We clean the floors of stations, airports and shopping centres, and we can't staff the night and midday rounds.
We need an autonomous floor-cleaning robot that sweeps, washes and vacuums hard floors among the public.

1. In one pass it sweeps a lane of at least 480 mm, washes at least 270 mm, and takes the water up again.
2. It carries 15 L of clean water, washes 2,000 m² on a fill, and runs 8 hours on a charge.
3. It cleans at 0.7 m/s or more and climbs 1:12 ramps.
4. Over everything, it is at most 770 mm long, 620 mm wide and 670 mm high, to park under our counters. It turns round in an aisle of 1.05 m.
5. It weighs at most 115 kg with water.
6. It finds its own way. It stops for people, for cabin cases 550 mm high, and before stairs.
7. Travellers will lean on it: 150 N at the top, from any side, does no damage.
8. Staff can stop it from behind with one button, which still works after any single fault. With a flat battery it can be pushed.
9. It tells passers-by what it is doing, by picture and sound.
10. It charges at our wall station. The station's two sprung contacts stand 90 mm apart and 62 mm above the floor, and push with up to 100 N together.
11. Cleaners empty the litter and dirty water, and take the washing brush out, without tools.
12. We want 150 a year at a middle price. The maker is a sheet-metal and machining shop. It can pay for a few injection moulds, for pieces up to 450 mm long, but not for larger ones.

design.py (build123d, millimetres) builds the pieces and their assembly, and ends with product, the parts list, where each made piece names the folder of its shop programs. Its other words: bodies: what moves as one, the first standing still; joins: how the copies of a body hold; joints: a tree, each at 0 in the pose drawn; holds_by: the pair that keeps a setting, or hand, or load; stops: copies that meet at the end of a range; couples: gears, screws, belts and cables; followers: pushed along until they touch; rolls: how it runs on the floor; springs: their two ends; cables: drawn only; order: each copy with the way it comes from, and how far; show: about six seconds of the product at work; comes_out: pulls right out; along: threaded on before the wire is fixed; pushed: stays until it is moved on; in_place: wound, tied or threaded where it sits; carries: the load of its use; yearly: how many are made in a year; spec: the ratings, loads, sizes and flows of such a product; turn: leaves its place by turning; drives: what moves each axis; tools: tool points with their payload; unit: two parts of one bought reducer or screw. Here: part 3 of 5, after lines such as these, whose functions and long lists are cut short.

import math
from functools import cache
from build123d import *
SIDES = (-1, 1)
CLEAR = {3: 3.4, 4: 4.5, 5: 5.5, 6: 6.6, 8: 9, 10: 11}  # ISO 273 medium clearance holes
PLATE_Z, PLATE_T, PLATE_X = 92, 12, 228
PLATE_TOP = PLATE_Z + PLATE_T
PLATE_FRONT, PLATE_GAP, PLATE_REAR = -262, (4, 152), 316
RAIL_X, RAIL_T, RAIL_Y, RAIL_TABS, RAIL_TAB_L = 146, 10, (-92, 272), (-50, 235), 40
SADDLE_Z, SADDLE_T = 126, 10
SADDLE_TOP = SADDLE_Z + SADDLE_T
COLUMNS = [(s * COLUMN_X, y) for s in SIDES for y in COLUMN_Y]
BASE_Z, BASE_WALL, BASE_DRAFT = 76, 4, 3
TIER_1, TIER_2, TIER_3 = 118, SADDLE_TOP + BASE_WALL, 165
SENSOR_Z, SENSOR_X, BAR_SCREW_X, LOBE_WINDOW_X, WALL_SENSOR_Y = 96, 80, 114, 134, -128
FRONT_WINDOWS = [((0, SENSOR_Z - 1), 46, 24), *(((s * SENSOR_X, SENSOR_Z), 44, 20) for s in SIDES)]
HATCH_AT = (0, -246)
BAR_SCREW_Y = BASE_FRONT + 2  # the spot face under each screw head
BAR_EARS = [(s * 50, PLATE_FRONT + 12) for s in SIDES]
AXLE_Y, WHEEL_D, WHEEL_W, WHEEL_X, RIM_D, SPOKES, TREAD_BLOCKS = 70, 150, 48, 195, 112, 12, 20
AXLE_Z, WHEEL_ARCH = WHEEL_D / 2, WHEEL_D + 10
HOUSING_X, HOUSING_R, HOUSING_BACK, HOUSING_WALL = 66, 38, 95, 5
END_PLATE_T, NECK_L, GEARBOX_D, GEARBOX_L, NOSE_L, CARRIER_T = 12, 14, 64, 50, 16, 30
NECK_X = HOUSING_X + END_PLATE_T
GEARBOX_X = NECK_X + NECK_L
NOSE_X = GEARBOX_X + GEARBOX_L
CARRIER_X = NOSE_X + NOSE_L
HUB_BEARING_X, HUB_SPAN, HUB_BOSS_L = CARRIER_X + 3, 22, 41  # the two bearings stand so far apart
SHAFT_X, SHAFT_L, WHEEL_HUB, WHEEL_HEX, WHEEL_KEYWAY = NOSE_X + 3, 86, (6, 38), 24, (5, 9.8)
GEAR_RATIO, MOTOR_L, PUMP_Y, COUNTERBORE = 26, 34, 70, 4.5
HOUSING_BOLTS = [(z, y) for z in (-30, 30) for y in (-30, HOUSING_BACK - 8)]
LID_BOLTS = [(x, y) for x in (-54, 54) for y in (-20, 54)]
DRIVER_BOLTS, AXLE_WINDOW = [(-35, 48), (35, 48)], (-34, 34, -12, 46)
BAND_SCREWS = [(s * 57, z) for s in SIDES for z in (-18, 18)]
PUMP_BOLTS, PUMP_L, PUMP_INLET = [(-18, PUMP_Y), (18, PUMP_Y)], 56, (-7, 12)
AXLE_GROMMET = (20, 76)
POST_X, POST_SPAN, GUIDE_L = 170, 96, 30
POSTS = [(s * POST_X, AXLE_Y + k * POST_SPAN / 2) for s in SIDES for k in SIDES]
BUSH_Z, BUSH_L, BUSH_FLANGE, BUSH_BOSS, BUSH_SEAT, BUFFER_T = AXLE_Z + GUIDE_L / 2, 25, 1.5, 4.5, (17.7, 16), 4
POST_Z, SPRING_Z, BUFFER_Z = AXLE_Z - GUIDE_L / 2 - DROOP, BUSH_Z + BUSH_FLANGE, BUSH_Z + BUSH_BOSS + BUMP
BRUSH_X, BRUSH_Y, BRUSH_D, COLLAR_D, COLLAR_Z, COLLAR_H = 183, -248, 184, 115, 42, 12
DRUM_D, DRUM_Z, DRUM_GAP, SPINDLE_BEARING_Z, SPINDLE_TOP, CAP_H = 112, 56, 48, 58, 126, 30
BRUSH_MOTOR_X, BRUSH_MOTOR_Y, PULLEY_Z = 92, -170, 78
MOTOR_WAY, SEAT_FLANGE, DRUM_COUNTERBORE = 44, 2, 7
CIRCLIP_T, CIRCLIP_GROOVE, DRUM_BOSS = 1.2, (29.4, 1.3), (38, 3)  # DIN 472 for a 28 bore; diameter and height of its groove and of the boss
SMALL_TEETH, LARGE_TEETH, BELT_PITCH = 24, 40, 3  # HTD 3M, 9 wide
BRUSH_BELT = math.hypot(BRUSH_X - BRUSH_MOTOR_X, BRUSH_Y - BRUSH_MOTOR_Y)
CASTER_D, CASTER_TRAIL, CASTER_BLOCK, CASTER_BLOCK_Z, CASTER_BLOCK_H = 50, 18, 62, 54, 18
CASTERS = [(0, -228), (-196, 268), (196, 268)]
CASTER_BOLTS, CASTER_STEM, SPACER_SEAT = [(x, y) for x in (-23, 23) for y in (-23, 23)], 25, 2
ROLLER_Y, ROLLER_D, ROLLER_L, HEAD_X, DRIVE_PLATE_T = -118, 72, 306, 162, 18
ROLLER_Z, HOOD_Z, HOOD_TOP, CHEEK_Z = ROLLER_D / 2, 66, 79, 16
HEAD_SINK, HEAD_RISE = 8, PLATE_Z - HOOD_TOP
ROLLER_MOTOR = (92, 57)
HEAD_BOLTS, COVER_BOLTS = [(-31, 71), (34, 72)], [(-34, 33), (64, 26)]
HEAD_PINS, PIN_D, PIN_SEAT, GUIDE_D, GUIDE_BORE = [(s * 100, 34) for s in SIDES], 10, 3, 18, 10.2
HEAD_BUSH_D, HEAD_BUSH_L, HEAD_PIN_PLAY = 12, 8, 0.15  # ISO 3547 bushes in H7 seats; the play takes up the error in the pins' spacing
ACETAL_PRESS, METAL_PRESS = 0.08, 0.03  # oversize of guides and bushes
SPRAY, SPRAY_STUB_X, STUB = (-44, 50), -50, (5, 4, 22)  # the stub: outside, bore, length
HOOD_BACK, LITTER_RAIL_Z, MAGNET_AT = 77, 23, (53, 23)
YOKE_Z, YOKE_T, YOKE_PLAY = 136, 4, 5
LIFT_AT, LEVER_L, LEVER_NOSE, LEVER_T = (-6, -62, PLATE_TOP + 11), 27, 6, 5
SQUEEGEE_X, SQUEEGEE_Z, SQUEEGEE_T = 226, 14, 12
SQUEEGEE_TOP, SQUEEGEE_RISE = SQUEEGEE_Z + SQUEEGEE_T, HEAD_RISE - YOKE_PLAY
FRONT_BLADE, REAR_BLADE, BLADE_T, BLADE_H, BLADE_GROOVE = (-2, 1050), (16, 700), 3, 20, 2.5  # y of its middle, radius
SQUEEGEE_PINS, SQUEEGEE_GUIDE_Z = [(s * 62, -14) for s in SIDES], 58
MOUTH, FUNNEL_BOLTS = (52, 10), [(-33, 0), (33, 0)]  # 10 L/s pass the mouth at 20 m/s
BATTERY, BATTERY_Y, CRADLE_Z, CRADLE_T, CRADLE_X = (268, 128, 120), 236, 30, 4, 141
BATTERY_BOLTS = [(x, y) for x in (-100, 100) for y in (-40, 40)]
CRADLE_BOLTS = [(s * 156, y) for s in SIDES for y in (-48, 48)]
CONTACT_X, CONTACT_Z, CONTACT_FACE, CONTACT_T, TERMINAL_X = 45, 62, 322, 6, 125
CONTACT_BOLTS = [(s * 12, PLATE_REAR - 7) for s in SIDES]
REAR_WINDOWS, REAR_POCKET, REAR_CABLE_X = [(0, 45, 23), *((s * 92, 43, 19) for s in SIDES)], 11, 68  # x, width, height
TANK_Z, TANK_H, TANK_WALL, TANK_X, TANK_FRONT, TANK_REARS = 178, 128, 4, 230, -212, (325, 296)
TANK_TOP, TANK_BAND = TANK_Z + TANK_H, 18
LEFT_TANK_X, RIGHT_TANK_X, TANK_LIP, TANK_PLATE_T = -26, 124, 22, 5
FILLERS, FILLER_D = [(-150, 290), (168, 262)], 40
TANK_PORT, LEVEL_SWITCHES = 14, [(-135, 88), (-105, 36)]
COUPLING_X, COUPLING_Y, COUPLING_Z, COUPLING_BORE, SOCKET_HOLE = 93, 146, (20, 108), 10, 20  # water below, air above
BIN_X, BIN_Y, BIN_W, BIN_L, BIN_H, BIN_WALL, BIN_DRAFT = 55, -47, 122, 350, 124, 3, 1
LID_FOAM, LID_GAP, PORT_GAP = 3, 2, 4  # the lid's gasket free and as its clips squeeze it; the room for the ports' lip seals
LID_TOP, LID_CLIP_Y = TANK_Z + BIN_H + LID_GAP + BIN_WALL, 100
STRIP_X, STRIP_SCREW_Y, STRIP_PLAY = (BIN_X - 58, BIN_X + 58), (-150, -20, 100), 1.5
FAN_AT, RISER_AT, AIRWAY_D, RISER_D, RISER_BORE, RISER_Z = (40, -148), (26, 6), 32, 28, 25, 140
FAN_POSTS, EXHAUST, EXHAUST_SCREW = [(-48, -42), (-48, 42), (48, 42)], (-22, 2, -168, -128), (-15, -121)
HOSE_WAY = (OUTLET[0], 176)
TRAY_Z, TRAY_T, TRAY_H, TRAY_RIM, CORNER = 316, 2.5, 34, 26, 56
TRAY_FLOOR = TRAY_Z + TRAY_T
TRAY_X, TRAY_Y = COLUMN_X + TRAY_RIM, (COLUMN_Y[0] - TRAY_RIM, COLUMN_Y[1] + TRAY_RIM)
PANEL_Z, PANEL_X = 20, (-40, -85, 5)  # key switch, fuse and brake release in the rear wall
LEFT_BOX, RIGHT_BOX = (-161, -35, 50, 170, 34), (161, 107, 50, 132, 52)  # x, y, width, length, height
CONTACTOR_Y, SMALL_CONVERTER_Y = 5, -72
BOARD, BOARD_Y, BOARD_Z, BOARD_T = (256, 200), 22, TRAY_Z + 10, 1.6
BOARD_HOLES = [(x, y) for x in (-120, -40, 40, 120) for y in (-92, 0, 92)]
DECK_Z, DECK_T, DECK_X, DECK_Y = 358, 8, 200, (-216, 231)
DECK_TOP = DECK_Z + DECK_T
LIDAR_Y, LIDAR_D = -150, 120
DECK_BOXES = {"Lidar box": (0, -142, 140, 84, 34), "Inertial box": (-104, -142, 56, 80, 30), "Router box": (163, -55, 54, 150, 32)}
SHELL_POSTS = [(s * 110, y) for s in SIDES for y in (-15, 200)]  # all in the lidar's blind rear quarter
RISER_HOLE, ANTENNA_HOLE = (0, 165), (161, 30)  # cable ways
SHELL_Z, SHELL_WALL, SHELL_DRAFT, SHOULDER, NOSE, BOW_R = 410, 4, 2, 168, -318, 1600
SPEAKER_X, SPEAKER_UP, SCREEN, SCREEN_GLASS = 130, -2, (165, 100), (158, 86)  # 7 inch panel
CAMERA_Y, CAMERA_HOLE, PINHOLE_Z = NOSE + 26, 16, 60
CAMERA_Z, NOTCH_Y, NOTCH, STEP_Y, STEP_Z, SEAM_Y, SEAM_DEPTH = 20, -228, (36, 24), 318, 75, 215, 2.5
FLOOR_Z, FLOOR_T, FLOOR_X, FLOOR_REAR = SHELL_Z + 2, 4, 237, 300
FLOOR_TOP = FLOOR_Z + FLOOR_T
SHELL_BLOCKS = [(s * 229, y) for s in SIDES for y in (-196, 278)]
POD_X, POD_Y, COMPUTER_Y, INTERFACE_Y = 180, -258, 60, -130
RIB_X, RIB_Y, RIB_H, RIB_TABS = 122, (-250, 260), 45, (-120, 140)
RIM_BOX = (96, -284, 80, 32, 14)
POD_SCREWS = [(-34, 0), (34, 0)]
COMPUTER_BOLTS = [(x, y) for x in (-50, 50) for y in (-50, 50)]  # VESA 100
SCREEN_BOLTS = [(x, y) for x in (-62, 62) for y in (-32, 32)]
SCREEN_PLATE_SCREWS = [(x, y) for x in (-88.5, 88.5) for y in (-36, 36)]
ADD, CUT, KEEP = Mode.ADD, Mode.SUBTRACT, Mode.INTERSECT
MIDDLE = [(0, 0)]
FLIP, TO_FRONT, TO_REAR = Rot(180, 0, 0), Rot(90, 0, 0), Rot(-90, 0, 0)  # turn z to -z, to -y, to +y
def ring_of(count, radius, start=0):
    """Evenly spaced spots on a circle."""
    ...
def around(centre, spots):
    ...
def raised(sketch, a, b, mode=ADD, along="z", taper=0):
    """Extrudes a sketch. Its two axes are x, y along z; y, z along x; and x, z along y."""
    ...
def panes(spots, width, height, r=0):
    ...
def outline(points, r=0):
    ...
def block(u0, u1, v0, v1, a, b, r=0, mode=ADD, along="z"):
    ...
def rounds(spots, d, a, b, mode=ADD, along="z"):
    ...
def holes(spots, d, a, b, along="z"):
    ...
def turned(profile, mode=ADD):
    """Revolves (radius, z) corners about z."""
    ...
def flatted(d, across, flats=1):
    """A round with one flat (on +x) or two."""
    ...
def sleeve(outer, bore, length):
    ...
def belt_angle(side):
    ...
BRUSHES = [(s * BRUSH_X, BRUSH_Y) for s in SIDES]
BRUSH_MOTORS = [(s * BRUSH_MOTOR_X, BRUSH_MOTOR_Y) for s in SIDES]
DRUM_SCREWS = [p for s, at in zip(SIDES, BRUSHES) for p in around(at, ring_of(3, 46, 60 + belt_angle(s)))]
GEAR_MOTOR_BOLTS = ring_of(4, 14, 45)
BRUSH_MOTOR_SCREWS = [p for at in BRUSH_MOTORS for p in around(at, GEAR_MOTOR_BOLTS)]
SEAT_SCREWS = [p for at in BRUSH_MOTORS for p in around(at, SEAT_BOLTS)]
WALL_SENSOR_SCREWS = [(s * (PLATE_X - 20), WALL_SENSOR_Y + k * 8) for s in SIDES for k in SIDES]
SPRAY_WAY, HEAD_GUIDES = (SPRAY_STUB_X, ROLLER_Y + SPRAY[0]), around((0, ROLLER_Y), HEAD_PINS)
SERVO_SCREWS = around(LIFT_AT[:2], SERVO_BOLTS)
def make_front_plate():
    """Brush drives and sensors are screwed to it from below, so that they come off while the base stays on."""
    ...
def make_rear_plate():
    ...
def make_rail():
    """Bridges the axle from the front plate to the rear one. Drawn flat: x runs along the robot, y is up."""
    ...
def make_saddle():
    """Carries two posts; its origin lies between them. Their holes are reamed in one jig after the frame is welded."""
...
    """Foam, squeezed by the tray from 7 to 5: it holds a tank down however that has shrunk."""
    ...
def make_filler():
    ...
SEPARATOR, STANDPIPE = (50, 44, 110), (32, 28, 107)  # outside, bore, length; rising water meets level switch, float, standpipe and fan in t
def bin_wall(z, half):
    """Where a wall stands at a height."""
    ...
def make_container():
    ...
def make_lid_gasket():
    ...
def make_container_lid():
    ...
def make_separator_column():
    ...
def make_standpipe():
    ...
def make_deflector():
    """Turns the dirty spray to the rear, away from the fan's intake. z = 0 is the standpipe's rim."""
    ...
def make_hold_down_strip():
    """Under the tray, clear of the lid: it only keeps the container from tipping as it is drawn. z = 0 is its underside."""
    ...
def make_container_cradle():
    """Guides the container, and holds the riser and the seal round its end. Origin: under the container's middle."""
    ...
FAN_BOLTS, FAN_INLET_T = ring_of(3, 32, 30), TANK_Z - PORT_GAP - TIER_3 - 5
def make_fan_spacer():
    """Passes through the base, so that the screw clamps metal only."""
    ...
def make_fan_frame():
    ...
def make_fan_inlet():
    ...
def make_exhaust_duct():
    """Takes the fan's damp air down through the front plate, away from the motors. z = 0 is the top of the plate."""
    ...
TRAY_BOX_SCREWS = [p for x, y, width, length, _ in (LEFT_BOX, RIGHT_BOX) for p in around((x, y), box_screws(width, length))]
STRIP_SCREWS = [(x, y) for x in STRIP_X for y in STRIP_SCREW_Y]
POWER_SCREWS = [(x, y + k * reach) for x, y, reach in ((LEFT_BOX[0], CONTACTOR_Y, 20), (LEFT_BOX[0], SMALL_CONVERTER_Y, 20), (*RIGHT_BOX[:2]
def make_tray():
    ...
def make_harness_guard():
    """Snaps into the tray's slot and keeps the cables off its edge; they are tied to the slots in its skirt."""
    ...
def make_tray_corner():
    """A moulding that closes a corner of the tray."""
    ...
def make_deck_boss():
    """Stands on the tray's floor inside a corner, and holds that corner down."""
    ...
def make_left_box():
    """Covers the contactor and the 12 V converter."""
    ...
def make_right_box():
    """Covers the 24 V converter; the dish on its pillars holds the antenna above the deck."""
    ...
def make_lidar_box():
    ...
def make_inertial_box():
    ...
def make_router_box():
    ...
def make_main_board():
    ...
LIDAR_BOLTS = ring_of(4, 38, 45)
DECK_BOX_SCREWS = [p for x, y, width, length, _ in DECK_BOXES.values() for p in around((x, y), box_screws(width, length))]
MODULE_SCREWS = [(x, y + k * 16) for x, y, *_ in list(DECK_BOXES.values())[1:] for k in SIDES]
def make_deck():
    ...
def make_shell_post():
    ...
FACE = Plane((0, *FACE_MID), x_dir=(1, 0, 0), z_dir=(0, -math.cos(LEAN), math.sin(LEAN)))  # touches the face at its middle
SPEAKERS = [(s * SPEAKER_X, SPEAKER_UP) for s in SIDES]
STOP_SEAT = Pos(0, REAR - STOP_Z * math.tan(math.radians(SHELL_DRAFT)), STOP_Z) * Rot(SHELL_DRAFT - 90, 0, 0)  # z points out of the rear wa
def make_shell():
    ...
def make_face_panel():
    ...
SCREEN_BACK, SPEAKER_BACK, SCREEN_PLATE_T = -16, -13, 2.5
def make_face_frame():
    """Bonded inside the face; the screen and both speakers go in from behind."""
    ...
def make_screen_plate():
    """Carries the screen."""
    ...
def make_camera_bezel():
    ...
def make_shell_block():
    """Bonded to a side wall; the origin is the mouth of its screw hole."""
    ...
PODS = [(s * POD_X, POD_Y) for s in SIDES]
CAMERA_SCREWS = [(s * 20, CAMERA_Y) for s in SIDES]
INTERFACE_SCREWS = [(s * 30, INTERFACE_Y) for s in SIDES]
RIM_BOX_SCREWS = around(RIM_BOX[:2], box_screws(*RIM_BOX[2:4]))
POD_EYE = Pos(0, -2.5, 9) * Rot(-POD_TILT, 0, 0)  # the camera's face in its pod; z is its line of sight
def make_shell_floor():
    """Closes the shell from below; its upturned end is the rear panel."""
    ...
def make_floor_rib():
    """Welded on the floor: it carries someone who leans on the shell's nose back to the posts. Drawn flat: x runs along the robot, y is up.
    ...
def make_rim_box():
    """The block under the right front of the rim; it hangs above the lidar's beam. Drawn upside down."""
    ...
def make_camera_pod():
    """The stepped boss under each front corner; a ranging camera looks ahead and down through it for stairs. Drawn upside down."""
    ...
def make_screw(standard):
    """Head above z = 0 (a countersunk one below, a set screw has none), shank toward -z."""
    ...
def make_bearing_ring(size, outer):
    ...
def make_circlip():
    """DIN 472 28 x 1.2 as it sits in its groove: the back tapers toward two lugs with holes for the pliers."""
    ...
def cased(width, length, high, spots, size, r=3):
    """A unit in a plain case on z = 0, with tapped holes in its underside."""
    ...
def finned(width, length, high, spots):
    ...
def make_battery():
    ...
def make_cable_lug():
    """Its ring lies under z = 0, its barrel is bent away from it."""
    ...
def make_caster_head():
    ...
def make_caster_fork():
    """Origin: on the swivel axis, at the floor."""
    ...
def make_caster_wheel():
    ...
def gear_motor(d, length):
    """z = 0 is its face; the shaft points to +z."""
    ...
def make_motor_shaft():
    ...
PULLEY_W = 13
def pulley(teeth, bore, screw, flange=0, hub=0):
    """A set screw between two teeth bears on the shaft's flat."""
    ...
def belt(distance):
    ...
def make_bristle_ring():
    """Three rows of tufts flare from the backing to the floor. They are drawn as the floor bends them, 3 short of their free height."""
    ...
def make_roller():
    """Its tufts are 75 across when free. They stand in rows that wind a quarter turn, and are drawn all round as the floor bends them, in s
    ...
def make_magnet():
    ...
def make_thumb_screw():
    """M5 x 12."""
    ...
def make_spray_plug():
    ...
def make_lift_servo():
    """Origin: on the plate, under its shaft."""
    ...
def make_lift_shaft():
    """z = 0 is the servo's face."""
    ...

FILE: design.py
def make_wheel_motor():
    with BuildPart() as part:
        turned([(4.05, 2), (10.98, 2), (10.98, 0), (30, 0), (31, -1), (31, 1 - MOTOR_L), (30, -MOTOR_L), (4.05, -MOTOR_L), (4.05, -27.2), (17.5, -27.2), (17.5, -6.8), (4.05, -6.8)])
        holes(MOTOR_BOLTS, CLEAR[4], -MOTOR_L, 0)
    return part.part


def make_wheel_rotor():
    with BuildPart() as part:
        turned([(0, -58), (4, -58), (4, -27), (17, -27), (17, -7), (4, -7), (4, 37.5), (3.5, 38), (0, 38)])
        rounds(MIDDLE, 34, -MOTOR_L - 5, -MOTOR_L - 2)  # brake disc
        block(3, 5, -5, 5, 26, 38, mode=CUT)
    return part.part


def make_wheel_brake():
    with BuildPart() as part:
        turned([(4.2, 0), (22, 0), (22, -17), (21, -18), (4.2, -18), (4.2, -5.15), (18, -5.15), (18, -1.85), (4.2, -1.85)])
        block(20, 32, -4, 4, -13, -10, r=1.5)  # hand release
    return part.part


def make_wheel_encoder():
    with BuildPart() as part:
        turned([(4.2, 0), (16, 0), (16, -9), (15, -10), (0, -10), (0, -7), (4.2, -7)])
    return part.part


def make_wheel_driver():
    """Its sockets face the housing's window."""
    with BuildPart() as part:
        add(cased(100, 28, 34, [(x, 0) for x, _ in DRIVER_BOLTS], 4))
        block(-31, 31, -13, -3, 33, 42, r=1)
        raised(panes([(x, -8) for x in (-23, -8, 8, 23)], 12, 7), 36, 42, CUT)
    return part.part


def make_gearbox():
    r, end = GEARBOX_D / 2, GEARBOX_L
    seams = [p for z in (12, 42) for p in ((r, z - 0.5), (r - 0.6, z), (r, z + 0.5))]
    with BuildPart() as part:
        turned([(11, 0), (r - 1, 0), (r, 1), *seams, (r, end - 1), (r - 1, end), (16, end), (16, end + 2), (8.55, end + 2), (8.55, end - 11), (26, end - 11), (26, 11), (11, 11)])
        holes(GEARBOX_BOLTS, 4, 0, 10)
        holes(HUB_BOLTS, 4, end, end - 10)
        holes([(0, 6)], 4, -r, 3 - r, "y")
    return part.part


def make_gearbox_sun():
    with BuildPart() as part:
        rounds(MIDDLE, 15, 2.5, 22)
        raised(flatted(8.05, 7.05), 2.5, 13, CUT)
    return part.part


def make_gearbox_output():
    end = GEARBOX_L
    with BuildPart() as part:
        turned([(0, 22.5), (25, 22.5), (25, end - 11.1), (8.5, end - 11.1), (8.5, end + 3), (6, end + 3), (6, end + 15.5), (5.5, end + 16), (0, end + 16)])
        block(5, 7.5, -2, 2, end + 4, end + 15)  # DIN 6885 key, 4 x 4
    return part.part


def make_key():
    with BuildPart() as part:
        raised(key_outline(), 4.5, 9.5, along="x")
    return part.part

def make_pump():
    with BuildPart() as part:
        turned([(0, 0), (27, 0), (28, 1), (28, 41), (27.3, 41.5), (28, 42), (28, PUMP_L - 2), (26, PUMP_L), (0, PUMP_L)])
        rounds([(-6, 30)], 5, 20, 37, along="x")
        holes([(-6, 30)], 3, 20, 37, "x")
        holes([PUMP_INLET], 10, PUMP_L - 9, PUMP_L)
        holes([(-18, 0), (18, 0)], 4, 0, 11)
    return part.part


def grommet(hole, wall, bore):
    """Its flange lies on z = 0, its barb behind the wall."""
    r = hole / 2
    with BuildPart() as part:
        turned([(bore / 2, -wall - 2), (r - 0.2, -wall - 2), (r + 0.8, -wall - 0.6), (r + 0.8, -wall), (r, -wall), (r, 0), (r + 2.5, 0), (r + 2.5, 1), (r + 1, 2), (bore / 2, 2)])
    return part.part


def make_fan():
    """z = 0 is its inlet face."""
    with BuildPart() as part:
        turned([(16, 0), (37, 0), (37, -24), (22, -26), (22, -50), (20, -52), (0, -52), (0, -40), (3.05, -40), (3.05, -21), (28, -21), (28, -4), (16, -4)])
        raised(panes([(0, -14)], 30, 12, 2), -38, 0, CUT, "x")  # outlet
        holes(FAN_BOLTS, 4, 0, -11)
    return part.part


def make_fan_impeller():
    with BuildPart() as part:
        turned([(0, -39.9), (3, -39.9), (3, -20.5), (27, -20.5), (27, -19), (6, -17), (4, -9), (0, -9)])
        with BuildSketch(Plane.XY.offset(-19.5)):
            with PolarLocations(18, 9):
                Rectangle(18, 1.2, rotation=30)
        extrude(amount=14)
    return part.part


def make_filter():
    with BuildPart() as part:
        turned([(17, -8), (21.5, -8), (22.7, -5), (22.7, 0), (28, 0), (28, 14), (0, 14), (0, 12), (17, 12)])
        block(-5, 5, 26, 40, 0, 2)
        rounds([(0, 38)], 22, -24, 2)  # the float's cage: it shuts the cap 9 below the column's rim
        for along in "xy":
            raised(panes([(0, 6.5)], 24, 8, 2), -30, 30, CUT, along)
    return part.part


def make_port_gasket():
    """Its lip stands 5 high when free, and is drawn half laid down by the container."""
    r = AIRWAY_D / 2
    with BuildPart() as part:
        turned([(r, 0), (r + 5, 0), (r + 5, 1.5), (r + 2.2, 1.8), (r + 6.5, PORT_GAP - 0.4), (r + 6, PORT_GAP + 0.5), (r, 2.5)])
    return part.part


def make_lid_clip():
    """Origin: under the edge of the container's rim."""
    grip = BIN_WALL + LID_GAP + 3
    with BuildPart() as part:
        raised(outline([(-1.7, -0.6), (0.8, -0.6), (0.8, grip + 0.6), (-6, grip + 0.6), (-6, grip), (0.2, grip), (0.2, 0), (-1.7, 0)]), -10, 10, along="y")
    return part.part


def make_coupling_socket():
    """Its slit valve, which the plug holds open, is left out."""
    r = SOCKET_HOLE / 2
    with BuildPart() as part:
        turned([(6.8, -10), (r - 1, -10), (r - 0.2, -BIN_WALL - 2), (r + 0.8, -BIN_WALL - 0.6), (r + 0.8, -BIN_WALL), (r, -BIN_WALL), (r, 0), (r + 2.5, 0), (r + 2.5, 2), (8.3, 2), (6.8, 0.5)])
    return part.part


def make_coupling_plug():
    """z = 0 is the tank's wall. The bead on its probe clicks behind the socket and keeps the container home."""
    out, bead = RIGHT_TANK_X - COUPLING_X, COUPLING_Y - BIN_Y - BIN_L / 2 + 10
    probe = [(0, -8), (8, -8), (8, 8), (7, 8), (7, bead - 0.5), (7.7, bead + 1), (7, bead + 3), (6, bead + 6), (0, bead + 6)]
    with BuildPart() as part:
        turned([(0, 0), (12, 0), (12, 3), (7.5, 3), (7.5, out), (0, out)])
        revolve(Plane((0, 0, out), x_dir=(1, 0, 0), z_dir=(0, 0, -1)) * outline(probe), Axis((0, 0, out), (0, 1, 0)))
        holes(MIDDLE, COUPLING_BORE - 0.5, 0, out)
        holes([(0, out)], COUPLING_BORE, -bead - 6, 5.5, "y")
    return part.part


def make_drain_cock():
    """Shut; z = 0 is the well's wall, and its handle points along x."""
    with BuildPart() as part:
        turned([(8, 0), (13, 0), (13, 3), (10, 3), (10, 18), (12, 19), (12, 39), (10, 40), (10, 56), (8, 56), (8, 31), (0, 31), (0, 27), (8, 27)])
        rounds([(0, 29)], 10, 10, 18, along="x")
        raised(panes([(0, 29)], 30, 6, 2), 18, 26, along="x")
    return part.part


def make_tank_outlet():
    with BuildPart() as part:
        turned([(3, -30), (3.8, -30), (3.8, -12), (5, -8.2), (4.5, -8.2), (4.5, 0), (9, 0), (9, 6), (3.8, 6), (3.8, 19), (3, 19)])
    return part.part


def make_level_switch():
    with BuildPart() as part:
        turned([(0, -40), (3.8, -40), (3.8, -12), (5, -8.2), (4.5, -8.2), (4.5, 0), (11, 0), (11, 3), (7, 3), (7, 9), (0, 9)])
        block(-18, 18, -4, 4, 3, 8, r=2)
    return part.part


def filler_plug(vented):
    r = FILLER_D / 2
    with BuildPart() as part:
        turned([(0, -6), (r - 0.5, -6), (r + 0.6, -4), (r + 0.6, 0), (r + 2, 0), (r + 2, 3), (0, 3)])
        block(-15, 15, -2, 2, 3, 8)
        if vented:
            holes([(0, 7)], 1.5, -6, 3)
    return part.part


def make_valve():
    """Screws into the pump's inlet; z = 0 is its shoulder."""
    with BuildPart() as part:
        turned([(2, -7), (5, -7), (5, 0), (9, 0), (9, 4), (13, 4), (13, 30), (3.8, 30), (3.8, 40), (2, 40)])
    return part.part


def make_range_sensor():
    """Stands on its back, looking along z."""
    with BuildPart() as part:
        raised(panes(MIDDLE, 42, 18, 3), 0, 12)
        holes([(-12, 0), (0, 0), (12, 0)], 7, 10, 12)
        holes([(-12, 0), (12, 0)], 3, 0, 7)
    return part.part


def make_dock_sensor():
    with BuildPart() as part:
        raised(panes(MIDDLE, 44, 22, 3), 0, 11)
        block(-17, 17, -8, 2, 8, 11, r=1.5, mode=CUT)
        holes([(-12, 0), (12, 0)], 3, 0, 7)
    return part.part


def make_wall_sensor():
    """Its ear lies under z = 0; it looks along x."""
    with BuildPart() as part:
        block(-6, 26, -14, 14, -3, 0, r=2)
        block(10, 26, -14, 14, -6, 18, r=2)
        holes([(-5, SENSOR_Z - PLATE_Z), (5, SENSOR_Z - PLATE_Z)], 7, 24, 26, "x")
        holes([(0, -8), (0, 8)], CLEAR[4], -3, 0)
    return part.part


def make_service_sockets():
    with BuildPart() as part:
        raised(panes(MIDDLE, 64, 22, 3), -8, 0)
        raised(panes(MIDDLE, 42, 16, 2), -22, -8)
        raised(panes([(-10, 0), (10, 0)], 12.5, 5.1), -9.5, 0, CUT)  # USB type A
        holes([(-27, 0), (27, 0)], 3, -8, 0)
    return part.part


def panel_unit(thread, bezel, depth, button):
    """A switch or holder for a round hole; the panel's face is z = 0."""
    r = thread / 2
    with BuildPart() as part:
        turned([(0, -depth), (r - 1.5, -depth), (r - 1.5, -12), (r, -12), (r, 0), (bezel / 2, 0), (bezel / 2, 3), *button])
    return part.part


def nut(thread, across, high):
    with BuildPart() as part:
        with BuildSketch():
            RegularPolygon(across / 2, 6, major_radius=False)
            Circle(thread / 2, mode=CUT)
        extrude(amount=high)
    return part.part


def lock_nut(thread, across, hexagon, high):
    """ISO 10511."""
    with BuildPart() as part:
        add(nut(thread, across, hexagon))
        turned([(thread / 2, hexagon), (0.47 * across, hexagon), (0.4 * across, high), (thread / 2, high)])
    return part.part


LIDAR_RING_Z, LIDAR_HEAD_Z = 14, 21


def make_lidar_base():
    with BuildPart() as part:
        turned([(0, -20), (11, -20), (11, 0), (46, 0), (46, 11), (57, 11), (57, LIDAR_RING_Z), (52, LIDAR_RING_Z), (52, LIDAR_HEAD_Z - 0.5), (6, LIDAR_HEAD_Z - 0.5), (6, 27), (9, 27), (9, 30), (0, 30)])
        rounds(ring_of(6, 51), 11, 0, 11)
        holes(LIDAR_BOLTS, 4, 0, 10)
    return part.part


def make_lidar_ring():
    r = LIDAR_D / 2 + 2
    with BuildPart() as part:
        turned([(52, 0), (r - 1, 0), (r, 1), (r, 4), (r - 3, 6), (52, 6)])
    return part.part


def make_lidar_head():
    with BuildPart() as part:
        turned([(6.05, 0), (53, 0), (53, 13), (56, 13), (56, 16), (52, 16), (52, 18), (56, 18), (55, 19.5), (13, 20), (12, 19), (0, 19), (0, 9.1), (9.1, 9.1), (9.1, 5.9), (6.05, 5.9)])
        holes([(-9, 6.5), (9, 6.5)], 10, -54, -47, "y")  # sender and receiver
    return part.part


def make_screen():
    with BuildPart() as part:
        raised(panes(MIDDLE, *SCREEN, 2), SCREEN_BACK, -3)
        raised(panes(MIDDLE, SCREEN_GLASS[0] - 1, SCREEN_GLASS[1] - 1, 2.5), -3, 0.7)
        holes(SCREEN_BOLTS, 3, SCREEN_BACK, SCREEN_BACK + 7)
    return part.part


def make_speaker():
    with BuildPart() as part:
        turned([(0, -14), (11, -14), (11, -6), (18, -2), (18.5, 0), (18.5, 6), (16.5, 6), (6, 1), (0, 2)])
        block(-30, 30, -6, 6, -2, 0, r=4)
        holes([(-25, 0), (25, 0)], 3.3, -2, 0)
    return part.part


def make_depth_camera():
    with BuildPart() as part:
        add(cased(56, 24, 28, [(-20, 0), (20, 0)], 4))
        rounds([(0, SHELL_Z + CAMERA_Z - FLOOR_TOP)], 13, -20, -12, along="y")
    return part.part


# Where things stand

AXLE, ON_FACE = Pos(0, AXLE_Y, AXLE_Z), Pos(0, 0, SHELL_Z) * FACE.location
BIN, FAN, LIDAR = Pos(BIN_X, BIN_Y, TANK_Z), Pos(*FAN_AT, TIER_3), Pos(0, LIDAR_Y, DECK_TOP)
DRIVE_X = HEAD_X + DRIVE_PLATE_T
SENSORS = [Pos(x, PLATE_FRONT - 3.5, z) * TO_FRONT for (x, z), _, _ in FRONT_WINDOWS]
REAR_SENSORS = [Pos(x, CONTACT_FACE - REAR_POCKET, CONTACT_Z) * TO_REAR for x, _, _ in REAR_WINDOWS]
CONTACTS = [Pos(s * CONTACT_X, CONTACT_FACE, CONTACT_Z) * TO_REAR for s in SIDES]
SOCKETS = Pos(0, TRAY_Y[0] + TRAY_T, TRAY_Z + PANEL_Z) * TO_FRONT
MAIN_SWITCH, MAIN_FUSE, BRAKE_RELEASE = [Pos(x, TRAY_Y[1], TRAY_Z + PANEL_Z) * TO_REAR for x in PANEL_X]
STOP_BUTTON = Pos(0, 0, SHELL_Z) * STOP_SEAT


def outward(side, x):
    """On the axle, so far from its middle, with z pointing out."""
    return Pos(side * x, AXLE_Y, AXLE_Z) * Rot(0, side * 90, 0)


def upright(x, y=ROLLER_Y, z=0):
    """For pieces drawn flat: their x along the robot, their y up."""
    return Pos(x, y, z) * Plane.YZ.location


def facing(side):
    return Rot(0, 0, 0 if side > 0 else 180)


def at(spots, z, turn=Rot(0, 0, 0), frame=Pos(0, 0, 0)):
    return [frame * Pos(x, y, z) * turn for x, y in spots]


def both(x, spots, turn=Rot(0, 0, 0)):
    """On each half of the axle, the left one first."""
    return [p for s in SIDES for p in at(spots, 0, turn, outward(s, x))]


def on_flats(pulleys, reach):
    """The set screws of pulleys, their ends so far from the axis."""
    return [place * Pos(reach, 0, PULLEY_W / 2) * Rot(0, 90, 0) for place in pulleys]


SPINDLES = [Pos(s * BRUSH_X, BRUSH_Y, 0) * Rot(0, 0, belt_angle(s)) for s in SIDES]  # x points along the belt
ROLLER_MOTOR_FACE = upright(HEAD_X + 7) * Pos(*ROLLER_MOTOR)
SMALL_PULLEYS = [*(Pos(x, y, PULLEY_Z) * facing(-x) for x, y in BRUSH_MOTORS), ROLLER_MOTOR_FACE * Pos(0, 0, 13)]
LARGE_PULLEYS = [*(place * Pos(0, 0, PULLEY_Z) for place in SPINDLES), upright(DRIVE_X + 2, z=ROLLER_Z)]
LEFT_PORTS, RIGHT_PORTS = [[Pos(0, 0, TANK_Z) * place for place, _ in tank_ports(inner)] for inner in (LEFT_TANK_X, RIGHT_TANK_X)]
TANK_PORTS = LEFT_PORTS[1:] + RIGHT_PORTS[1:2]  # those with a grommet: the outlet, then the level switches
PUMP, LIFT_FACE = outward(-1, NECK_X) * Pos(0, PUMP_Y), upright(*LIFT_AT)
PIN_TOP = YOKE_Z + YOKE_T + YOKE_PLAY

SCREWS = {  # standard, places; all that go into metal are set with threadlocker
    "Column bolt": ("ISO4762 M10x30", at(COLUMNS, PLATE_Z, FLIP)),
    "Brush motor screw": ("ISO10642 M3x20", at(BRUSH_MOTOR_SCREWS, PLATE_Z, FLIP)),
    "Seat screw": ("ISO10642 M3x8", at(SEAT_SCREWS, PLATE_Z - SEAT_FLANGE, FLIP)),
    "Small set screw": ("ISO4026 M3x6", on_flats(SMALL_PULLEYS, 3 + 6)),
    "Large set screw": ("ISO4026 M4x10", on_flats(LARGE_PULLEYS, 5 + 10)),
    "Drum screw": ("ISO4762 M5x40", at(DRUM_SCREWS, DRUM_Z + DRUM_COUNTERBORE - 1, FLIP)),
    "Bristle screw": ("TAPPING 3.5x13", [p for place in SPINDLES for p in at(BRISTLE_SCREWS, COLLAR_Z - 1, FLIP, place)]),
    "Brush screw": ("ISO7380 M6x16", at(BRUSHES, COLLAR_Z - 6, FLIP)),
    "Spindle cap screw": ("ISO4762 M6x35", at(BRUSHES, SPINDLE_TOP + CAP_H - 7)),
    "Caster screw": ("ISO4762 M5x45", at([p for c in CASTERS for p in around(c, CASTER_BOLTS)], PLATE_TOP)),
    "Head screw": ("ISO7380 M5x20", at(HEAD_GUIDES, HOOD_Z, FLIP) + at(SQUEEGEE_PINS, SQUEEGEE_Z + 3, FLIP)),
    "Yoke screw": ("ISO7380 M5x12", at(HEAD_GUIDES, YOKE_Z + YOKE_T) + at(SQUEEGEE_PINS, PIN_TOP + 1.2)),
    "Servo screw": ("ISO7380 M4x12", at(SERVO_SCREWS, PLATE_TOP + 4)),
    "Lever screw": ("ISO7380 M4x10", at(MIDDLE, 2 + LEVER_T + 1.2, frame=LIFT_FACE)),
    "Funnel screw": ("ISO7380 M4x12", at(around(RISER_AT, FUNNEL_BOLTS), SQUEEGEE_TOP + 3)),
    "Duct screw": ("ISO7380 M4x12", at([EXHAUST_SCREW], PLATE_TOP + 4)),
    "Drive plate screw": ("ISO4762 M5x30", at(HEAD_BOLTS, DRIVE_PLATE_T - 6, frame=upright(HEAD_X))),
    "Roller motor screw": ("ISO10642 M3x20", at(around(ROLLER_MOTOR, GEAR_MOTOR_BOLTS), 0, frame=upright(DRIVE_X))),
    "Belt cover screw": ("ISO4762 M4x12", at(COVER_BOLTS, 4, frame=upright(DRIVE_X))),
    "Idler pin screw": ("ISO7380 M6x12", at([(0, ROLLER_Z)], -3, FLIP, upright(-HEAD_X))),
    "Sensor screw": ("ISO4762 M3x8", [p for sensor in SENSORS + REAR_SENSORS for p in at([(-12, 0), (12, 0)], -3, FLIP, sensor)]),
    "Sensor bar screw": ("ISO7380 M4x12", at(BAR_EARS, PLATE_Z - 4, FLIP)),
    "Wall sensor screw": ("ISO7380 M4x12", at(WALL_SENSOR_SCREWS, PLATE_Z - 3, FLIP)),
    "Base screw": ("TAPPING 3.5x13", [Pos(s * BAR_SCREW_X, BAR_SCREW_Y, SENSOR_Z) * TO_FRONT for s in SIDES]),
    "Battery screw": ("ISO7380 M6x16", at(around((0, BATTERY_Y), BATTERY_BOLTS), CRADLE_Z, FLIP)),
    "Cradle screw": ("ISO4762 M5x12", at(around((0, BATTERY_Y), CRADLE_BOLTS), PLATE_Z - CRADLE_T, FLIP)),
    "Contact screw": ("ISO4762 M3x16", [p for contact in CONTACTS for p in at([(-12, 0), (12, 0)], -REAR_POCKET, FLIP, contact)]),
    "Terminal screw": ("ISO7380 M5x8", [contact * Pos(0, 0, -2) * FLIP for contact in CONTACTS]),
    "Contact carrier screw": ("TAPPING 4.2x25", at(CONTACT_BOLTS, PLATE_TOP)),
    "Gearbox screw": ("ISO4762 M4x30", both(HOUSING_X + COUNTERBORE, GEARBOX_BOLTS, FLIP)),
    "Wheel motor screw": ("ISO4762 M4x45", both(HOUSING_X - MOTOR_L, MOTOR_BOLTS, FLIP)),
    "Pump screw": ("ISO4762 M4x16", at(PUMP_BOLTS, COUNTERBORE, FLIP, outward(-1, HOUSING_X))),
    "End plate screw": ("ISO4762 M5x20", both(NECK_X - 5.5, HOUSING_BOLTS)),
    "Hub screw": ("ISO4762 M4x60", both(CARRIER_X + HUB_BOSS_L - COUNTERBORE, HUB_BOLTS)),
    "Driver screw": ("ISO7380 M4x12", at(DRIVER_BOLTS, -HOUSING_R, FLIP, AXLE)),
    "Band screw": ("ISO7380 M3x6", [AXLE * Pos(x, -HOUSING_R, z) * TO_FRONT for x, z in BAND_SCREWS]),
    "Axle lid screw": ("ISO4762 M4x30", at(LID_BOLTS, HOUSING_R + 25, frame=AXLE)),
    "Wheel screw": ("ISO7380 M6x16", both(WHEEL_X + WHEEL_HUB[1] + 2, MIDDLE)),
    "Post cap screw": ("ISO4762 M6x35", at(POSTS, SADDLE_TOP + CAP_H - 7)),
    "Droop screw": ("ISO7380 M6x12", at(POSTS, POST_Z - 2, FLIP)),
    "Fan screw": ("ISO7380 M4x16", at(FAN_BOLTS, 5 + FAN_INLET_T, frame=FAN)),
    "Fan frame screw": ("ISO4762 M5x75", at(FAN_POSTS, 5, frame=FAN)),
    "Hump screw": ("ISO7380 M4x14", at(HUMP_SCREWS, TIER_3 - BASE_WALL, FLIP)),
    "Strip screw": ("TAPPING 3.5x9.5", at(STRIP_SCREWS, TRAY_FLOOR)),
    "Power unit screw": ("ISO7380 M4x10", at(POWER_SCREWS, TRAY_Z, FLIP)),
    "Tray box screw": ("TAPPING 3.5x13", at(TRAY_BOX_SCREWS, TRAY_Z, FLIP)),
    "Socket screw": ("ISO7380 M3x8", at([(-27, 0), (27, 0)], TRAY_T, frame=SOCKETS)),
    "Board screw": ("ISO4762 M3x8", at(around((0, BOARD_Y), BOARD_HOLES), BOARD_Z + BOARD_T)),
    "Lidar screw": ("ISO4762 M4x16", at(LIDAR_BOLTS, -DECK_T, FLIP, LIDAR)),
    "Module screw": ("ISO4762 M4x16", at(MODULE_SCREWS, DECK_TOP)),
    "Deck box screw": ("TAPPING 3.5x19", at(DECK_BOX_SCREWS, DECK_TOP)),
    "Shell post screw": ("ISO4762 M8x20", at(SHELL_POSTS, DECK_Z, FLIP)),
    "Deck bolt": ("ISO4762 M10x70", at(COLUMNS, DECK_TOP + 2.5)),
    "Floor screw": ("ISO4762 M8x16", at(SHELL_POSTS, FLOOR_TOP)),
    "Computer screw": ("ISO7380 M4x12", at(around((0, COMPUTER_Y), COMPUTER_BOLTS) + INTERFACE_SCREWS + CAMERA_SCREWS, FLOOR_Z, FLIP)),
    "Pod screw": ("ISO7380 M4x10", at([p for pod in PODS for p in around(pod, POD_SCREWS)], FLOOR_Z - 5, FLIP)),
    "Rim box screw": ("TAPPING 3.5x13", at(RIM_BOX_SCREWS, FLOOR_TOP)),
    "Screen screw": ("ISO4762 M3x8", at(SCREEN_BOLTS, SCREEN_BACK - SCREEN_PLATE_T, FLIP, ON_FACE)),
    "Screen plate screw": ("TAPPING 2.9x9.5", at(SCREEN_PLATE_SCREWS, SCREEN_BACK - SCREEN_PLATE_T, FLIP, ON_FACE)),
    "Speaker screw": ("TAPPING 2.9x9.5", at([(x + k * 25, y) for x, y in SPEAKERS for k in SIDES], SPEAKER_BACK - 2, FLIP, ON_FACE)),
    "Shell screw": ("TAPPING 4.2x16", at(SHELL_BLOCKS, FLOOR_Z, FLIP)),
}


def screws(name):
    standard, places = SCREWS[name]
    return [place * make_screw(standard) for place in places]


def set_at(places, piece):
    return [place * piece for place in places]


if __name__ == "__main__":
    cap, caster_block, motor_shaft, gasket = make_cap(), make_caster_block(), make_motor_shaft(), make_port_gasket()
    small_pulley, large_pulley = pulley(SMALL_TEETH, 8, 3, flange=1.5), pulley(LARGE_TEETH, 12, 4, hub=4)
    small_bearings = [*(Pos(x, y, SPINDLE_BEARING_Z + z) for x, y in BRUSHES for z in (0, 8)), *(upright(x, z=ROLLER_Z) for x in (HEAD_X, HEAD_X + 8, -HEAD_X + 10))]
    hub_bearings = [outward(s, HUB_BEARING_X + x) for s in SIDES for x in (0, HUB_SPAN)]
    on_spindles = lambda z: [place * Pos(0, 0, z) for place in SPINDLES]
    in_ports = [place * Pos(0, 0, 2) for place in TANK_PORTS]
    deck_boxes = [Pos(x, y, DECK_Z) * FLIP for x, y, *_ in DECK_BOXES.values()]
    assembly = Compound(children=[
        Pos(0, 0, PLATE_Z) * make_front_plate(),  # Front plate-1
        Pos(0, 0, PLATE_Z) * make_rear_plate(),  # Rear plate-1
        *set_at([upright(x, 0, PLATE_TOP) for x in (-RAIL_X - RAIL_T, RAIL_X)], make_rail()),  # Rail
        *set_at([Pos(s * POST_X, AXLE_Y, SADDLE_Z) * facing(s) for s in SIDES], make_saddle()),  # Saddle
        *set_at(at(COLUMNS, PLATE_TOP), make_column()),  # Column
        Pos(0, 0, BASE_Z) * make_base(),  # Base-1
        *set_at(at(BRUSHES, TIER_1), make_lobe_ring()),  # Lobe ring
        Pos(*HATCH_AT, TIER_1) * make_hatch_plug(),  # Hatch plug-1
        Pos(0, 0, TIER_3) * make_harness_kerb(),  # Harness kerb-1
        Pos(0, PLATE_FRONT, SENSOR_Z) * make_sensor_bar(),  # Sensor bar-1
        *set_at([SENSORS[0], REAR_SENSORS[0]], make_dock_sensor()),  # Dock sensor
        *set_at(SENSORS[1:] + REAR_SENSORS[1:], make_range_sensor()),  # Range sensor
        *set_at([Pos(s * (PLATE_X - 20), WALL_SENSOR_Y, PLATE_Z) * facing(s) for s in SIDES], make_wall_sensor()),  # Wall sensor
        Pos(0, BATTERY_Y, CRADLE_Z) * make_battery_cradle(),  # Battery cradle-1
        Pos(0, BATTERY_Y, CRADLE_Z + CRADLE_T) * make_battery(),  # Battery-1
        Pos(0, CONTACT_FACE, CONTACT_Z) * make_contact_carrier(),  # Contact carrier-1
        *set_at(CONTACTS, make_charging_contact()),  # Charging contact
        *set_at(CONTACTS, make_cable_lug()),  # Cable lug
        *set_at([contact * Pos(0, 0, -2) for contact in CONTACTS], sleeve(10, 5.3, 0.5)),  # Terminal washer
        Pos(*CASTERS[0], CASTER_BLOCK_Z) * caster_block,  # Front caster block-1
        *set_at(at(CASTERS[1:], CASTER_BLOCK_Z), caster_block),  # Rear caster block
        *set_at(at([p for c in CASTERS for p in around(c, CASTER_BOLTS)], CASTER_BLOCK_Z + CASTER_BLOCK_H - SPACER_SEAT), sleeve(10, 5.3, 22)),  # Caster spacer
        *set_at(at(CASTERS, CASTER_BLOCK_Z + 6), make_caster_head()),  # Caster head
        *set_at(at(CASTERS, CASTER_BLOCK_Z + CASTER_BLOCK_H), lock_nut(10, 16, 8.4, 11.4)),  # Caster nut
        *set_at(at(CASTERS, 0), make_caster_fork()),  # Caster fork
        *set_at([Pos(x, y + CASTER_TRAIL, CASTER_D / 2) * Rot(0, 90, 0) for x, y in CASTERS], make_caster_wheel()),  # Caster wheel
        *set_at(on_spindles(DRUM_Z), make_brush_drum()),  # Brush drum
        *set_at(at(DRUM_SCREWS, DRUM_Z + DRUM_COUNTERBORE - 1), sleeve(10, 5.3, 1)),  # Drum washer
        *set_at(small_bearings, make_bearing_ring("6001", True)),  # Small bearing outer
        *set_at(small_bearings, make_bearing_ring("6001", False)),  # Small bearing inner
        *set_at(on_spindles(SPINDLE_BEARING_Z - CIRCLIP_GROOVE[1]), make_circlip()),  # Drum circlip
        *set_at(on_spindles(COLLAR_Z), make_brush_spindle()),  # Brush spindle
        *set_at(on_spindles(COLLAR_Z), make_brush_collar()),  # Brush collar
        *set_at(SPINDLES, make_bristle_ring()),  # Bristle ring
        *set_at(at(BRUSHES, SPINDLE_TOP) + at(POSTS, SADDLE_TOP), cap),  # Cap
        *set_at(at(BRUSH_MOTORS, PLATE_TOP, FLIP), gear_motor(36, 55)),  # Brush motor
        *set_at(at(BRUSH_MOTORS, PLATE_Z), make_motor_seat()),  # Motor seat
        *set_at([Pos(x, y, PLATE_TOP) * facing(-x) * FLIP for x, y in BRUSH_MOTORS], motor_shaft),  # Brush motor shaft
        *set_at(SMALL_PULLEYS, small_pulley),  # Small pulley
        *set_at(LARGE_PULLEYS, large_pulley),  # Large pulley
        *set_at(on_spindles(PULLEY_Z), belt(BRUSH_BELT)),  # Brush belt

        Pos(0, ROLLER_Y, 0) * make_washing_head(),  # Washing head-1
        *set_at(at(HEAD_GUIDES, HOOD_TOP - PIN_SEAT), make_head_pin()),  # Head pin
        *set_at(at(HEAD_GUIDES, PLATE_Z), make_head_guide()),  # Head guide
        *set_at([Pos(x, y, z) for x, y in HEAD_GUIDES for z in (PLATE_Z, YOKE_Z - HEAD_SINK - HEAD_BUSH_L)], sleeve(HEAD_BUSH_D + METAL_PRESS, PIN_D, HEAD_BUSH_L)),  # Head bush
        Pos(0, 0, YOKE_Z) * make_lift_yoke(),  # Lift yoke-1
        Pos(*LIFT_AT[:2], PLATE_TOP) * make_lift_servo(),  # Lift servo-1
        LIFT_FACE * make_lift_shaft(),  # Lift shaft-1
        LIFT_FACE * Pos(0, 0, 2) * make_lift_lever(),  # Lift lever-1
        *set_at([*at(SQUEEGEE_PINS, PIN_TOP), LIFT_FACE * Pos(0, 0, 2 + LEVER_T)], sleeve(15, 5.3, 1.2)),  # Lift washer
        Pos(0, ROLLER_Y, 0) * make_litter_tray(),  # Litter tray-1
        upright(0) * RAMP * Pos(0, LIP[2]) * TO_REAR * make_litter_lip(),  # Litter lip-1
        *set_at([upright(x) * Pos(*MAGNET_AT) for x in (HEAD_X, HEAD_X - 3)], make_magnet()),  # Magnet
        Pos(0, 0, SQUEEGEE_Z) * make_squeegee_body(),  # Squeegee body-1
        Pos(0, FRONT_BLADE[0] - FRONT_BLADE[1], 0) * make_front_blade(),  # Front blade-1
        Pos(0, REAR_BLADE[0] - REAR_BLADE[1], 0) * make_squeegee_blade(),  # Squeegee blade-1
        Pos(*RISER_AT, SQUEEGEE_TOP) * make_squeegee_funnel(),  # Squeegee funnel-1
        *set_at(at(SQUEEGEE_PINS, SQUEEGEE_TOP), make_squeegee_pin()),  # Squeegee pin
        *set_at(at(SQUEEGEE_PINS, PLATE_Z), make_squeegee_guide()),  # Squeegee guide
        *set_at(at(SQUEEGEE_PINS, SQUEEGEE_TOP), make_blade_spring()),  # Blade spring
        Pos(*RISER_AT, RISER_Z) * make_riser(),  # Riser-1
        Pos(0, ROLLER_Y + SPRAY[0], SPRAY[1]) * make_spray_bar(),  # Spray bar-1
        Pos(*SPRAY_WAY, SPRAY[1] + 2) * make_spray_stub(),  # Spray stub-1
        upright(SPRAY_ENDS[0]) * Pos(*SPRAY) * make_spray_plug(),  # Spray plug-1
        upright(HEAD_X) * make_drive_plate(),  # Drive plate-1
        upright(DRIVE_X) * make_belt_cover(),  # Belt cover-1
        upright(HEAD_X, z=ROLLER_Z) * make_roller_hub(),  # Roller hub-1
        upright(0, z=ROLLER_Z) * make_roller(),  # Roller-1
        upright(-HEAD_X - 3) * make_idler_plate(),  # Idler plate-1
        upright(-HEAD_X, z=ROLLER_Z) * make_idler_pin(),  # Idler pin-1
        *set_at(at(HEAD_BOLTS, -3, FLIP, upright(-HEAD_X)), make_thumb_screw()),  # Idler plate screw
        ROLLER_MOTOR_FACE * gear_motor(42, 86),  # Roller motor-1
        ROLLER_MOTOR_FACE * motor_shaft,  # Roller motor shaft-1
        upright(DRIVE_X + 2) * ROLLER_BELT_AT * belt(ROLLER_BELT),  # Roller belt-1
        AXLE * make_axle_housing(),  # Axle housing-1
        AXLE * Pos(0, 0, HOUSING_R) * make_axle_lid(),  # Axle lid-1
        AXLE * Pos(*AXLE_GROMMET, HOUSING_R) * grommet(20, HOUSING_WALL, 16),  # Axle grommet-1
        *set_at(at([SPRAY_WAY, HOSE_WAY], PLATE_TOP), grommet(22, PLATE_T, 17)),  # Plate grommet
        AXLE * Pos(0, DRIVER_BOLTS[0][1], HOUSING_WALL - HOUSING_R) * make_wheel_driver(),  # Wheel driver-1
        *set_at(both(HOUSING_X, MIDDLE), make_end_plate()),  # End plate
        *set_at(both(HOUSING_X, MIDDLE), make_wheel_motor()),  # Wheel motor
        *set_at(both(HOUSING_X, MIDDLE), make_wheel_rotor()),  # Wheel rotor
        *set_at([outward(s, HOUSING_X - MOTOR_L) * Rot(0, 0, 90 + s * 60) for s in SIDES], make_wheel_brake()),  # Wheel brake
        *set_at(both(HOUSING_X - MOTOR_L - 18, MIDDLE), make_wheel_encoder()),  # Wheel encoder
        *set_at(both(NECK_X, MIDDLE), make_gearbox_neck()),  # Gearbox neck
        *set_at(both(GEARBOX_X, MIDDLE), make_gearbox()),  # Gearbox
        *set_at(both(GEARBOX_X, MIDDLE), make_gearbox_sun()),  # Gearbox sun
        *set_at(both(GEARBOX_X, MIDDLE), make_gearbox_output()),  # Gearbox output
        *set_at(both(NOSE_X, MIDDLE), make_gearbox_nose()),  # Gearbox nose
        *set_at(both(CARRIER_X, MIDDLE), make_hub_carrier()),  # Hub carrier
        *set_at(hub_bearings, make_bearing_ring("6202", True)),  # Hub bearing outer
        *set_at(hub_bearings, make_bearing_ring("6202", False)),  # Hub bearing inner
        *set_at(both(HUB_BEARING_X + 11, MIDDLE), make_outer_race_spacer()),  # Outer race spacer
        *set_at(both(HUB_BEARING_X + 11, MIDDLE), make_inner_race_spacer()),  # Inner race spacer
        *set_at(both(CARRIER_X + HUB_BOSS_L - 4.5, MIDDLE), sleeve(30.2, 20, 4)),  # Hub seal
        *set_at(both(SHAFT_X, MIDDLE), make_wheel_shaft()),  # Wheel shaft
        *set_at(both(SHAFT_X, MIDDLE), make_key()),  # Wheel key
        *set_at(both(HUB_BEARING_X + HUB_SPAN + 11, MIDDLE), make_wheel_spacer()),  # Wheel spacer
        *set_at(both(WHEEL_X, MIDDLE), make_wheel_hub()),  # Wheel hub
        *set_at(both(WHEEL_X, MIDDLE), make_wheel()),  # Wheel
        *set_at(both(WHEEL_X + WHEEL_W / 2, MIDDLE), make_tyre()),  # Tyre
        *set_at(both(WHEEL_X + WHEEL_HUB[1], MIDDLE) + at(POSTS, POST_Z - 2) + at(BRUSHES, COLLAR_Z - 6), sleeve(24, 6.6, 2)),  # Wide washer
        PUMP * make_pump(),  # Pump-1
        PUMP * Pos(*PUMP_INLET, PUMP_L) * make_valve(),  # Valve-1
        *set_at(at(POSTS, POST_Z), make_post()),  # Post
        *set_at(at(POSTS, BUSH_Z), make_post_bush()),  # Post bush
        *set_at(at(POSTS, BUFFER_Z), sleeve(17, 11.6, BUFFER_T)),  # Buffer
        *set_at(at(POSTS, SPRING_Z), make_spring()),  # Spring
        *set_at(at(around(FAN_AT, FAN_POSTS), PLATE_TOP), make_fan_spacer()),  # Fan spacer
        FAN * make_fan_frame(),  # Fan frame-1
        FAN * Pos(0, 0, 5) * make_fan_inlet(),  # Fan inlet-1
        FAN * make_fan(),  # Fan-1
        FAN * make_fan_impeller(),  # Fan impeller-1
        Pos(0, 0, PLATE_TOP) * make_exhaust_duct(),  # Exhaust duct-1
        Pos(BIN_X, BIN_Y, TIER_3) * make_container_cradle(),  # Container cradle-1
        *set_at(at([FAN_AT, RISER_AT], TANK_Z - PORT_GAP), gasket),  # Port gasket
        BIN * make_container(),  # Container-1
        BIN * Pos(0, 0, BIN_H + LID_GAP - LID_FOAM) * make_lid_gasket(),  # Lid gasket-1
        BIN * Pos(0, 0, BIN_H + LID_GAP) * make_container_lid(),  # Container lid-1
        Pos(*FAN_AT, TANK_Z + BIN_WALL) * make_separator_column(),  # Separator column-1
        Pos(*FAN_AT, TANK_Z + BIN_WALL + SEPARATOR[2]) * make_filter(),  # Filter-1
        Pos(*RISER_AT, TANK_Z + BIN_WALL) * make_standpipe(),  # Standpipe-1
        Pos(*RISER_AT, TANK_Z + BIN_WALL + STANDPIPE[2]) * make_deflector(),  # Deflector-1
        *set_at([BIN * Pos(s * (bin_wall(BIN_H, BIN_W / 2) + 2), k * LID_CLIP_Y, BIN_H - 3) * facing(s) for s in SIDES for k in SIDES], make_lid_clip()),  # Lid clip
        *set_at([BIN * Pos(COUPLING_X - BIN_X, bin_wall(z, BIN_L / 2), z) * TO_REAR for z in COUPLING_Z], make_coupling_socket()),  # Coupling socket
        *set_at(RIGHT_PORTS[2:], make_coupling_plug()),  # Coupling plug
        *set_at(at(COLUMNS, PLATE_TOP), make_tank_foot()),  # Tank foot
        Pos(0, 0, TANK_Z) * make_left_tank(),  # Left tank-1
        Pos(0, 0, TANK_Z) * make_right_tank(),  # Right tank-1
        Pos(0, 0, TANK_TOP) * make_left_tank_plate(),  # Left tank plate-1
        Pos(0, 0, TANK_TOP) * make_right_tank_plate(),  # Right tank plate-1
        *set_at(at(COLUMNS, TANK_TOP + TANK_PLATE_T), make_tank_collar()),  # Tank collar
        *set_at(at(FILLERS, TANK_TOP), make_filler()),  # Filler
        Pos(*FILLERS[0], TANK_TOP + 6) * filler_plug(vented=True),  # Filler plug-1
        Pos(*FILLERS[1], TANK_TOP + 6) * filler_plug(vented=False),  # Cleaning plug-1
        *set_at([LEFT_PORTS[0] * facing(-1), RIGHT_PORTS[0]], make_drain_cock()),  # Drain cock
        *set_at(TANK_PORTS, grommet(TANK_PORT, TANK_WALL, 7.8)),  # Tank grommet
        in_ports[0] * make_tank_outlet(),  # Tank outlet-1
        *set_at(in_ports[1:], make_level_switch()),  # Level switch
        Pos(0, 0, TRAY_Z) * make_tray(),  # Tray-1
        Pos(0, 0, TRAY_Z) * make_harness_guard(),  # Harness guard-1
        *set_at([Pos(x, 0, LID_TOP + STRIP_PLAY) for x in STRIP_X], make_hold_down_strip()),  # Hold-down strip
        *set_at([Pos(x, y, TRAY_FLOOR) * Rot(0, 0, turn) for (x, y), turn in zip(COLUMNS, (180, 90, 270, 0))], make_tray_corner()),  # Tray corner
        *set_at(at(COLUMNS, TRAY_FLOOR), make_deck_boss()),  # Deck boss
        *set_at(at(around((0, BOARD_Y), BOARD_HOLES), TRAY_Z), sleeve(4.2, 3, 10)),  # Board spacer
        Pos(0, BOARD_Y, BOARD_Z) * make_main_board(),  # Main board-1
        Pos(*LEFT_BOX[:2], TRAY_FLOOR) * make_left_box(),  # Left box-1
        Pos(*RIGHT_BOX[:2], TRAY_FLOOR) * make_right_box(),  # Right box-1
        Pos(LEFT_BOX[0], CONTACTOR_Y, TRAY_FLOOR) * cased(36, 56, 28, [(0, -20), (0, 20)], 4),  # Contactor-1
        Pos(LEFT_BOX[0], SMALL_CONVERTER_Y, TRAY_FLOOR) * finned(36, 56, 26, [(0, -20), (0, 20)]),  # Small converter-1
        Pos(*RIGHT_BOX[:2], TRAY_FLOOR) * finned(42, 112, 46, [(0, -40), (0, 40)]),  # Large converter-1
        Pos(*RIGHT_BOX[:2], TRAY_FLOOR + RIGHT_BOX[4] + 17) * cased(30, 90, 5, MIDDLE, 1),  # Antenna-1
        SOCKETS * make_service_sockets(),  # Service sockets-1
        MAIN_SWITCH * panel_unit(16, 22, 34, [(7, 3), (7, 10), (0, 10)]),  # Main switch-1
        MAIN_FUSE * panel_unit(16, 20, 42, [(8, 3), (7.5, 12), (0, 12)]),  # Fuse holder-1
        BRAKE_RELEASE * panel_unit(16, 20, 34, [(4, 3), (4, 9), (12, 11), (12, 17), (0, 18)]),  # Brake release-1
        *set_at([place * Pos(0, 0, -TRAY_T - 4) for place in (MAIN_SWITCH, MAIN_FUSE, BRAKE_RELEASE)], nut(16, 21, 4)),  # Panel nut
        Pos(0, 0, DECK_Z) * make_deck(),  # Deck-1
        Pos(*RISER_HOLE, DECK_TOP) * grommet(34, DECK_T, 29),  # Deck grommet-1
        Pos(*ANTENNA_HOLE, DECK_TOP) * grommet(10, DECK_T, 6),  # Antenna grommet-1
        *set_at(at(COLUMNS, DECK_TOP), sleeve(30, 10.5, 2.5)),  # Deck washer
        deck_boxes[0] * make_lidar_box(),  # Lidar box-1
        deck_boxes[1] * make_inertial_box(),  # Inertial box-1
        deck_boxes[2] * make_router_box(),  # Router box-1
        deck_boxes[1] * cased(30, 44, 16, [(0, -16), (0, 16)], 4),  # Inertial unit-1
        deck_boxes[2] * cased(38, 90, 24, [(0, -16), (0, 16)], 4),  # Router-1
        LIDAR * make_lidar_base(),  # Lidar base-1
        LIDAR * Pos(0, 0, LIDAR_HEAD_Z) * make_lidar_head(),  # Lidar head-1
        LIDAR * Pos(0, 0, LIDAR_RING_Z) * make_lidar_ring(),  # Lidar ring-1
        LIDAR * Pos(0, 0, LIDAR_HEAD_Z + 16) * sleeve(113, 104, 2),  # Lidar rim-1
        *set_at(at(SHELL_POSTS, DECK_TOP), make_shell_post()),  # Shell post
        Pos(0, 0, FLOOR_Z) * make_shell_floor(),  # Shell floor-1
        *set_at([upright(s * RIB_X - FLOOR_T / 2, 0, FLOOR_TOP) for s in SIDES], make_floor_rib()),  # Floor rib
        Pos(*RIM_BOX[:2], FLOOR_Z) * FLIP * make_rim_box(),  # Rim box-1
        Pos(*RISER_HOLE, FLOOR_TOP) * grommet(34, FLOOR_T, 29),  # Floor grommet-1
        *set_at(at(PODS, FLOOR_Z, FLIP), make_camera_pod()),  # Camera pod
        *set_at(at(PODS, FLOOR_Z, FLIP * POD_EYE * FLIP), cased(16, 16, 28, MIDDLE, 1, r=7.9)),  # Drop camera
        Pos(0, CAMERA_Y, FLOOR_TOP) * make_depth_camera(),  # Depth camera-1
        Pos(0, COMPUTER_Y, FLOOR_TOP) * finned(180, 150, 60, COMPUTER_BOLTS),  # Computer-1
        Pos(0, INTERFACE_Y, FLOOR_TOP) * finned(96, 66, 28, [(-30, 0), (30, 0)]),  # Interface computer-1
        STOP_BUTTON * panel_unit(22, 29, 44, [(10, 3), (10, 11), (20, 11), (20, 16), (14, 21), (0, 23)]),  # Stop button-1
        STOP_BUTTON * Pos(0, 0, -SHELL_WALL - 4) * nut(22, 27, 4),  # Stop button nut-1
        Pos(0, 0, SHELL_Z) * make_shell(),  # Shell-1
        *set_at([Pos(x, y, FLOOR_TOP) * facing(x) for x, y in SHELL_BLOCKS], make_shell_block()),  # Shell block
        Pos(0, NOSE + 0.3, SHELL_Z + CAMERA_Z) * TO_FRONT * make_camera_bezel(),  # Camera bezel-1
        ON_FACE * make_face_panel(),  # Face panel-1
        ON_FACE * make_face_frame(),  # Face frame-1
        ON_FACE * make_screen(),  # Screen-1
        ON_FACE * Pos(0, 0, SCREEN_BACK - SCREEN_PLATE_T) * make_screen_plate(),  # Screen plate-1
        *set_at(at(SPEAKERS, SPEAKER_BACK, frame=ON_FACE), make_speaker()),  # Speaker
        *screws("Column bolt"),  # Column bolt
        *screws("Brush motor screw"),  # Brush motor screw
        *screws("Seat screw"),  # Seat screw
        *screws("Small set screw"),  # Small set screw
        *screws("Large set screw"),  # Large set screw
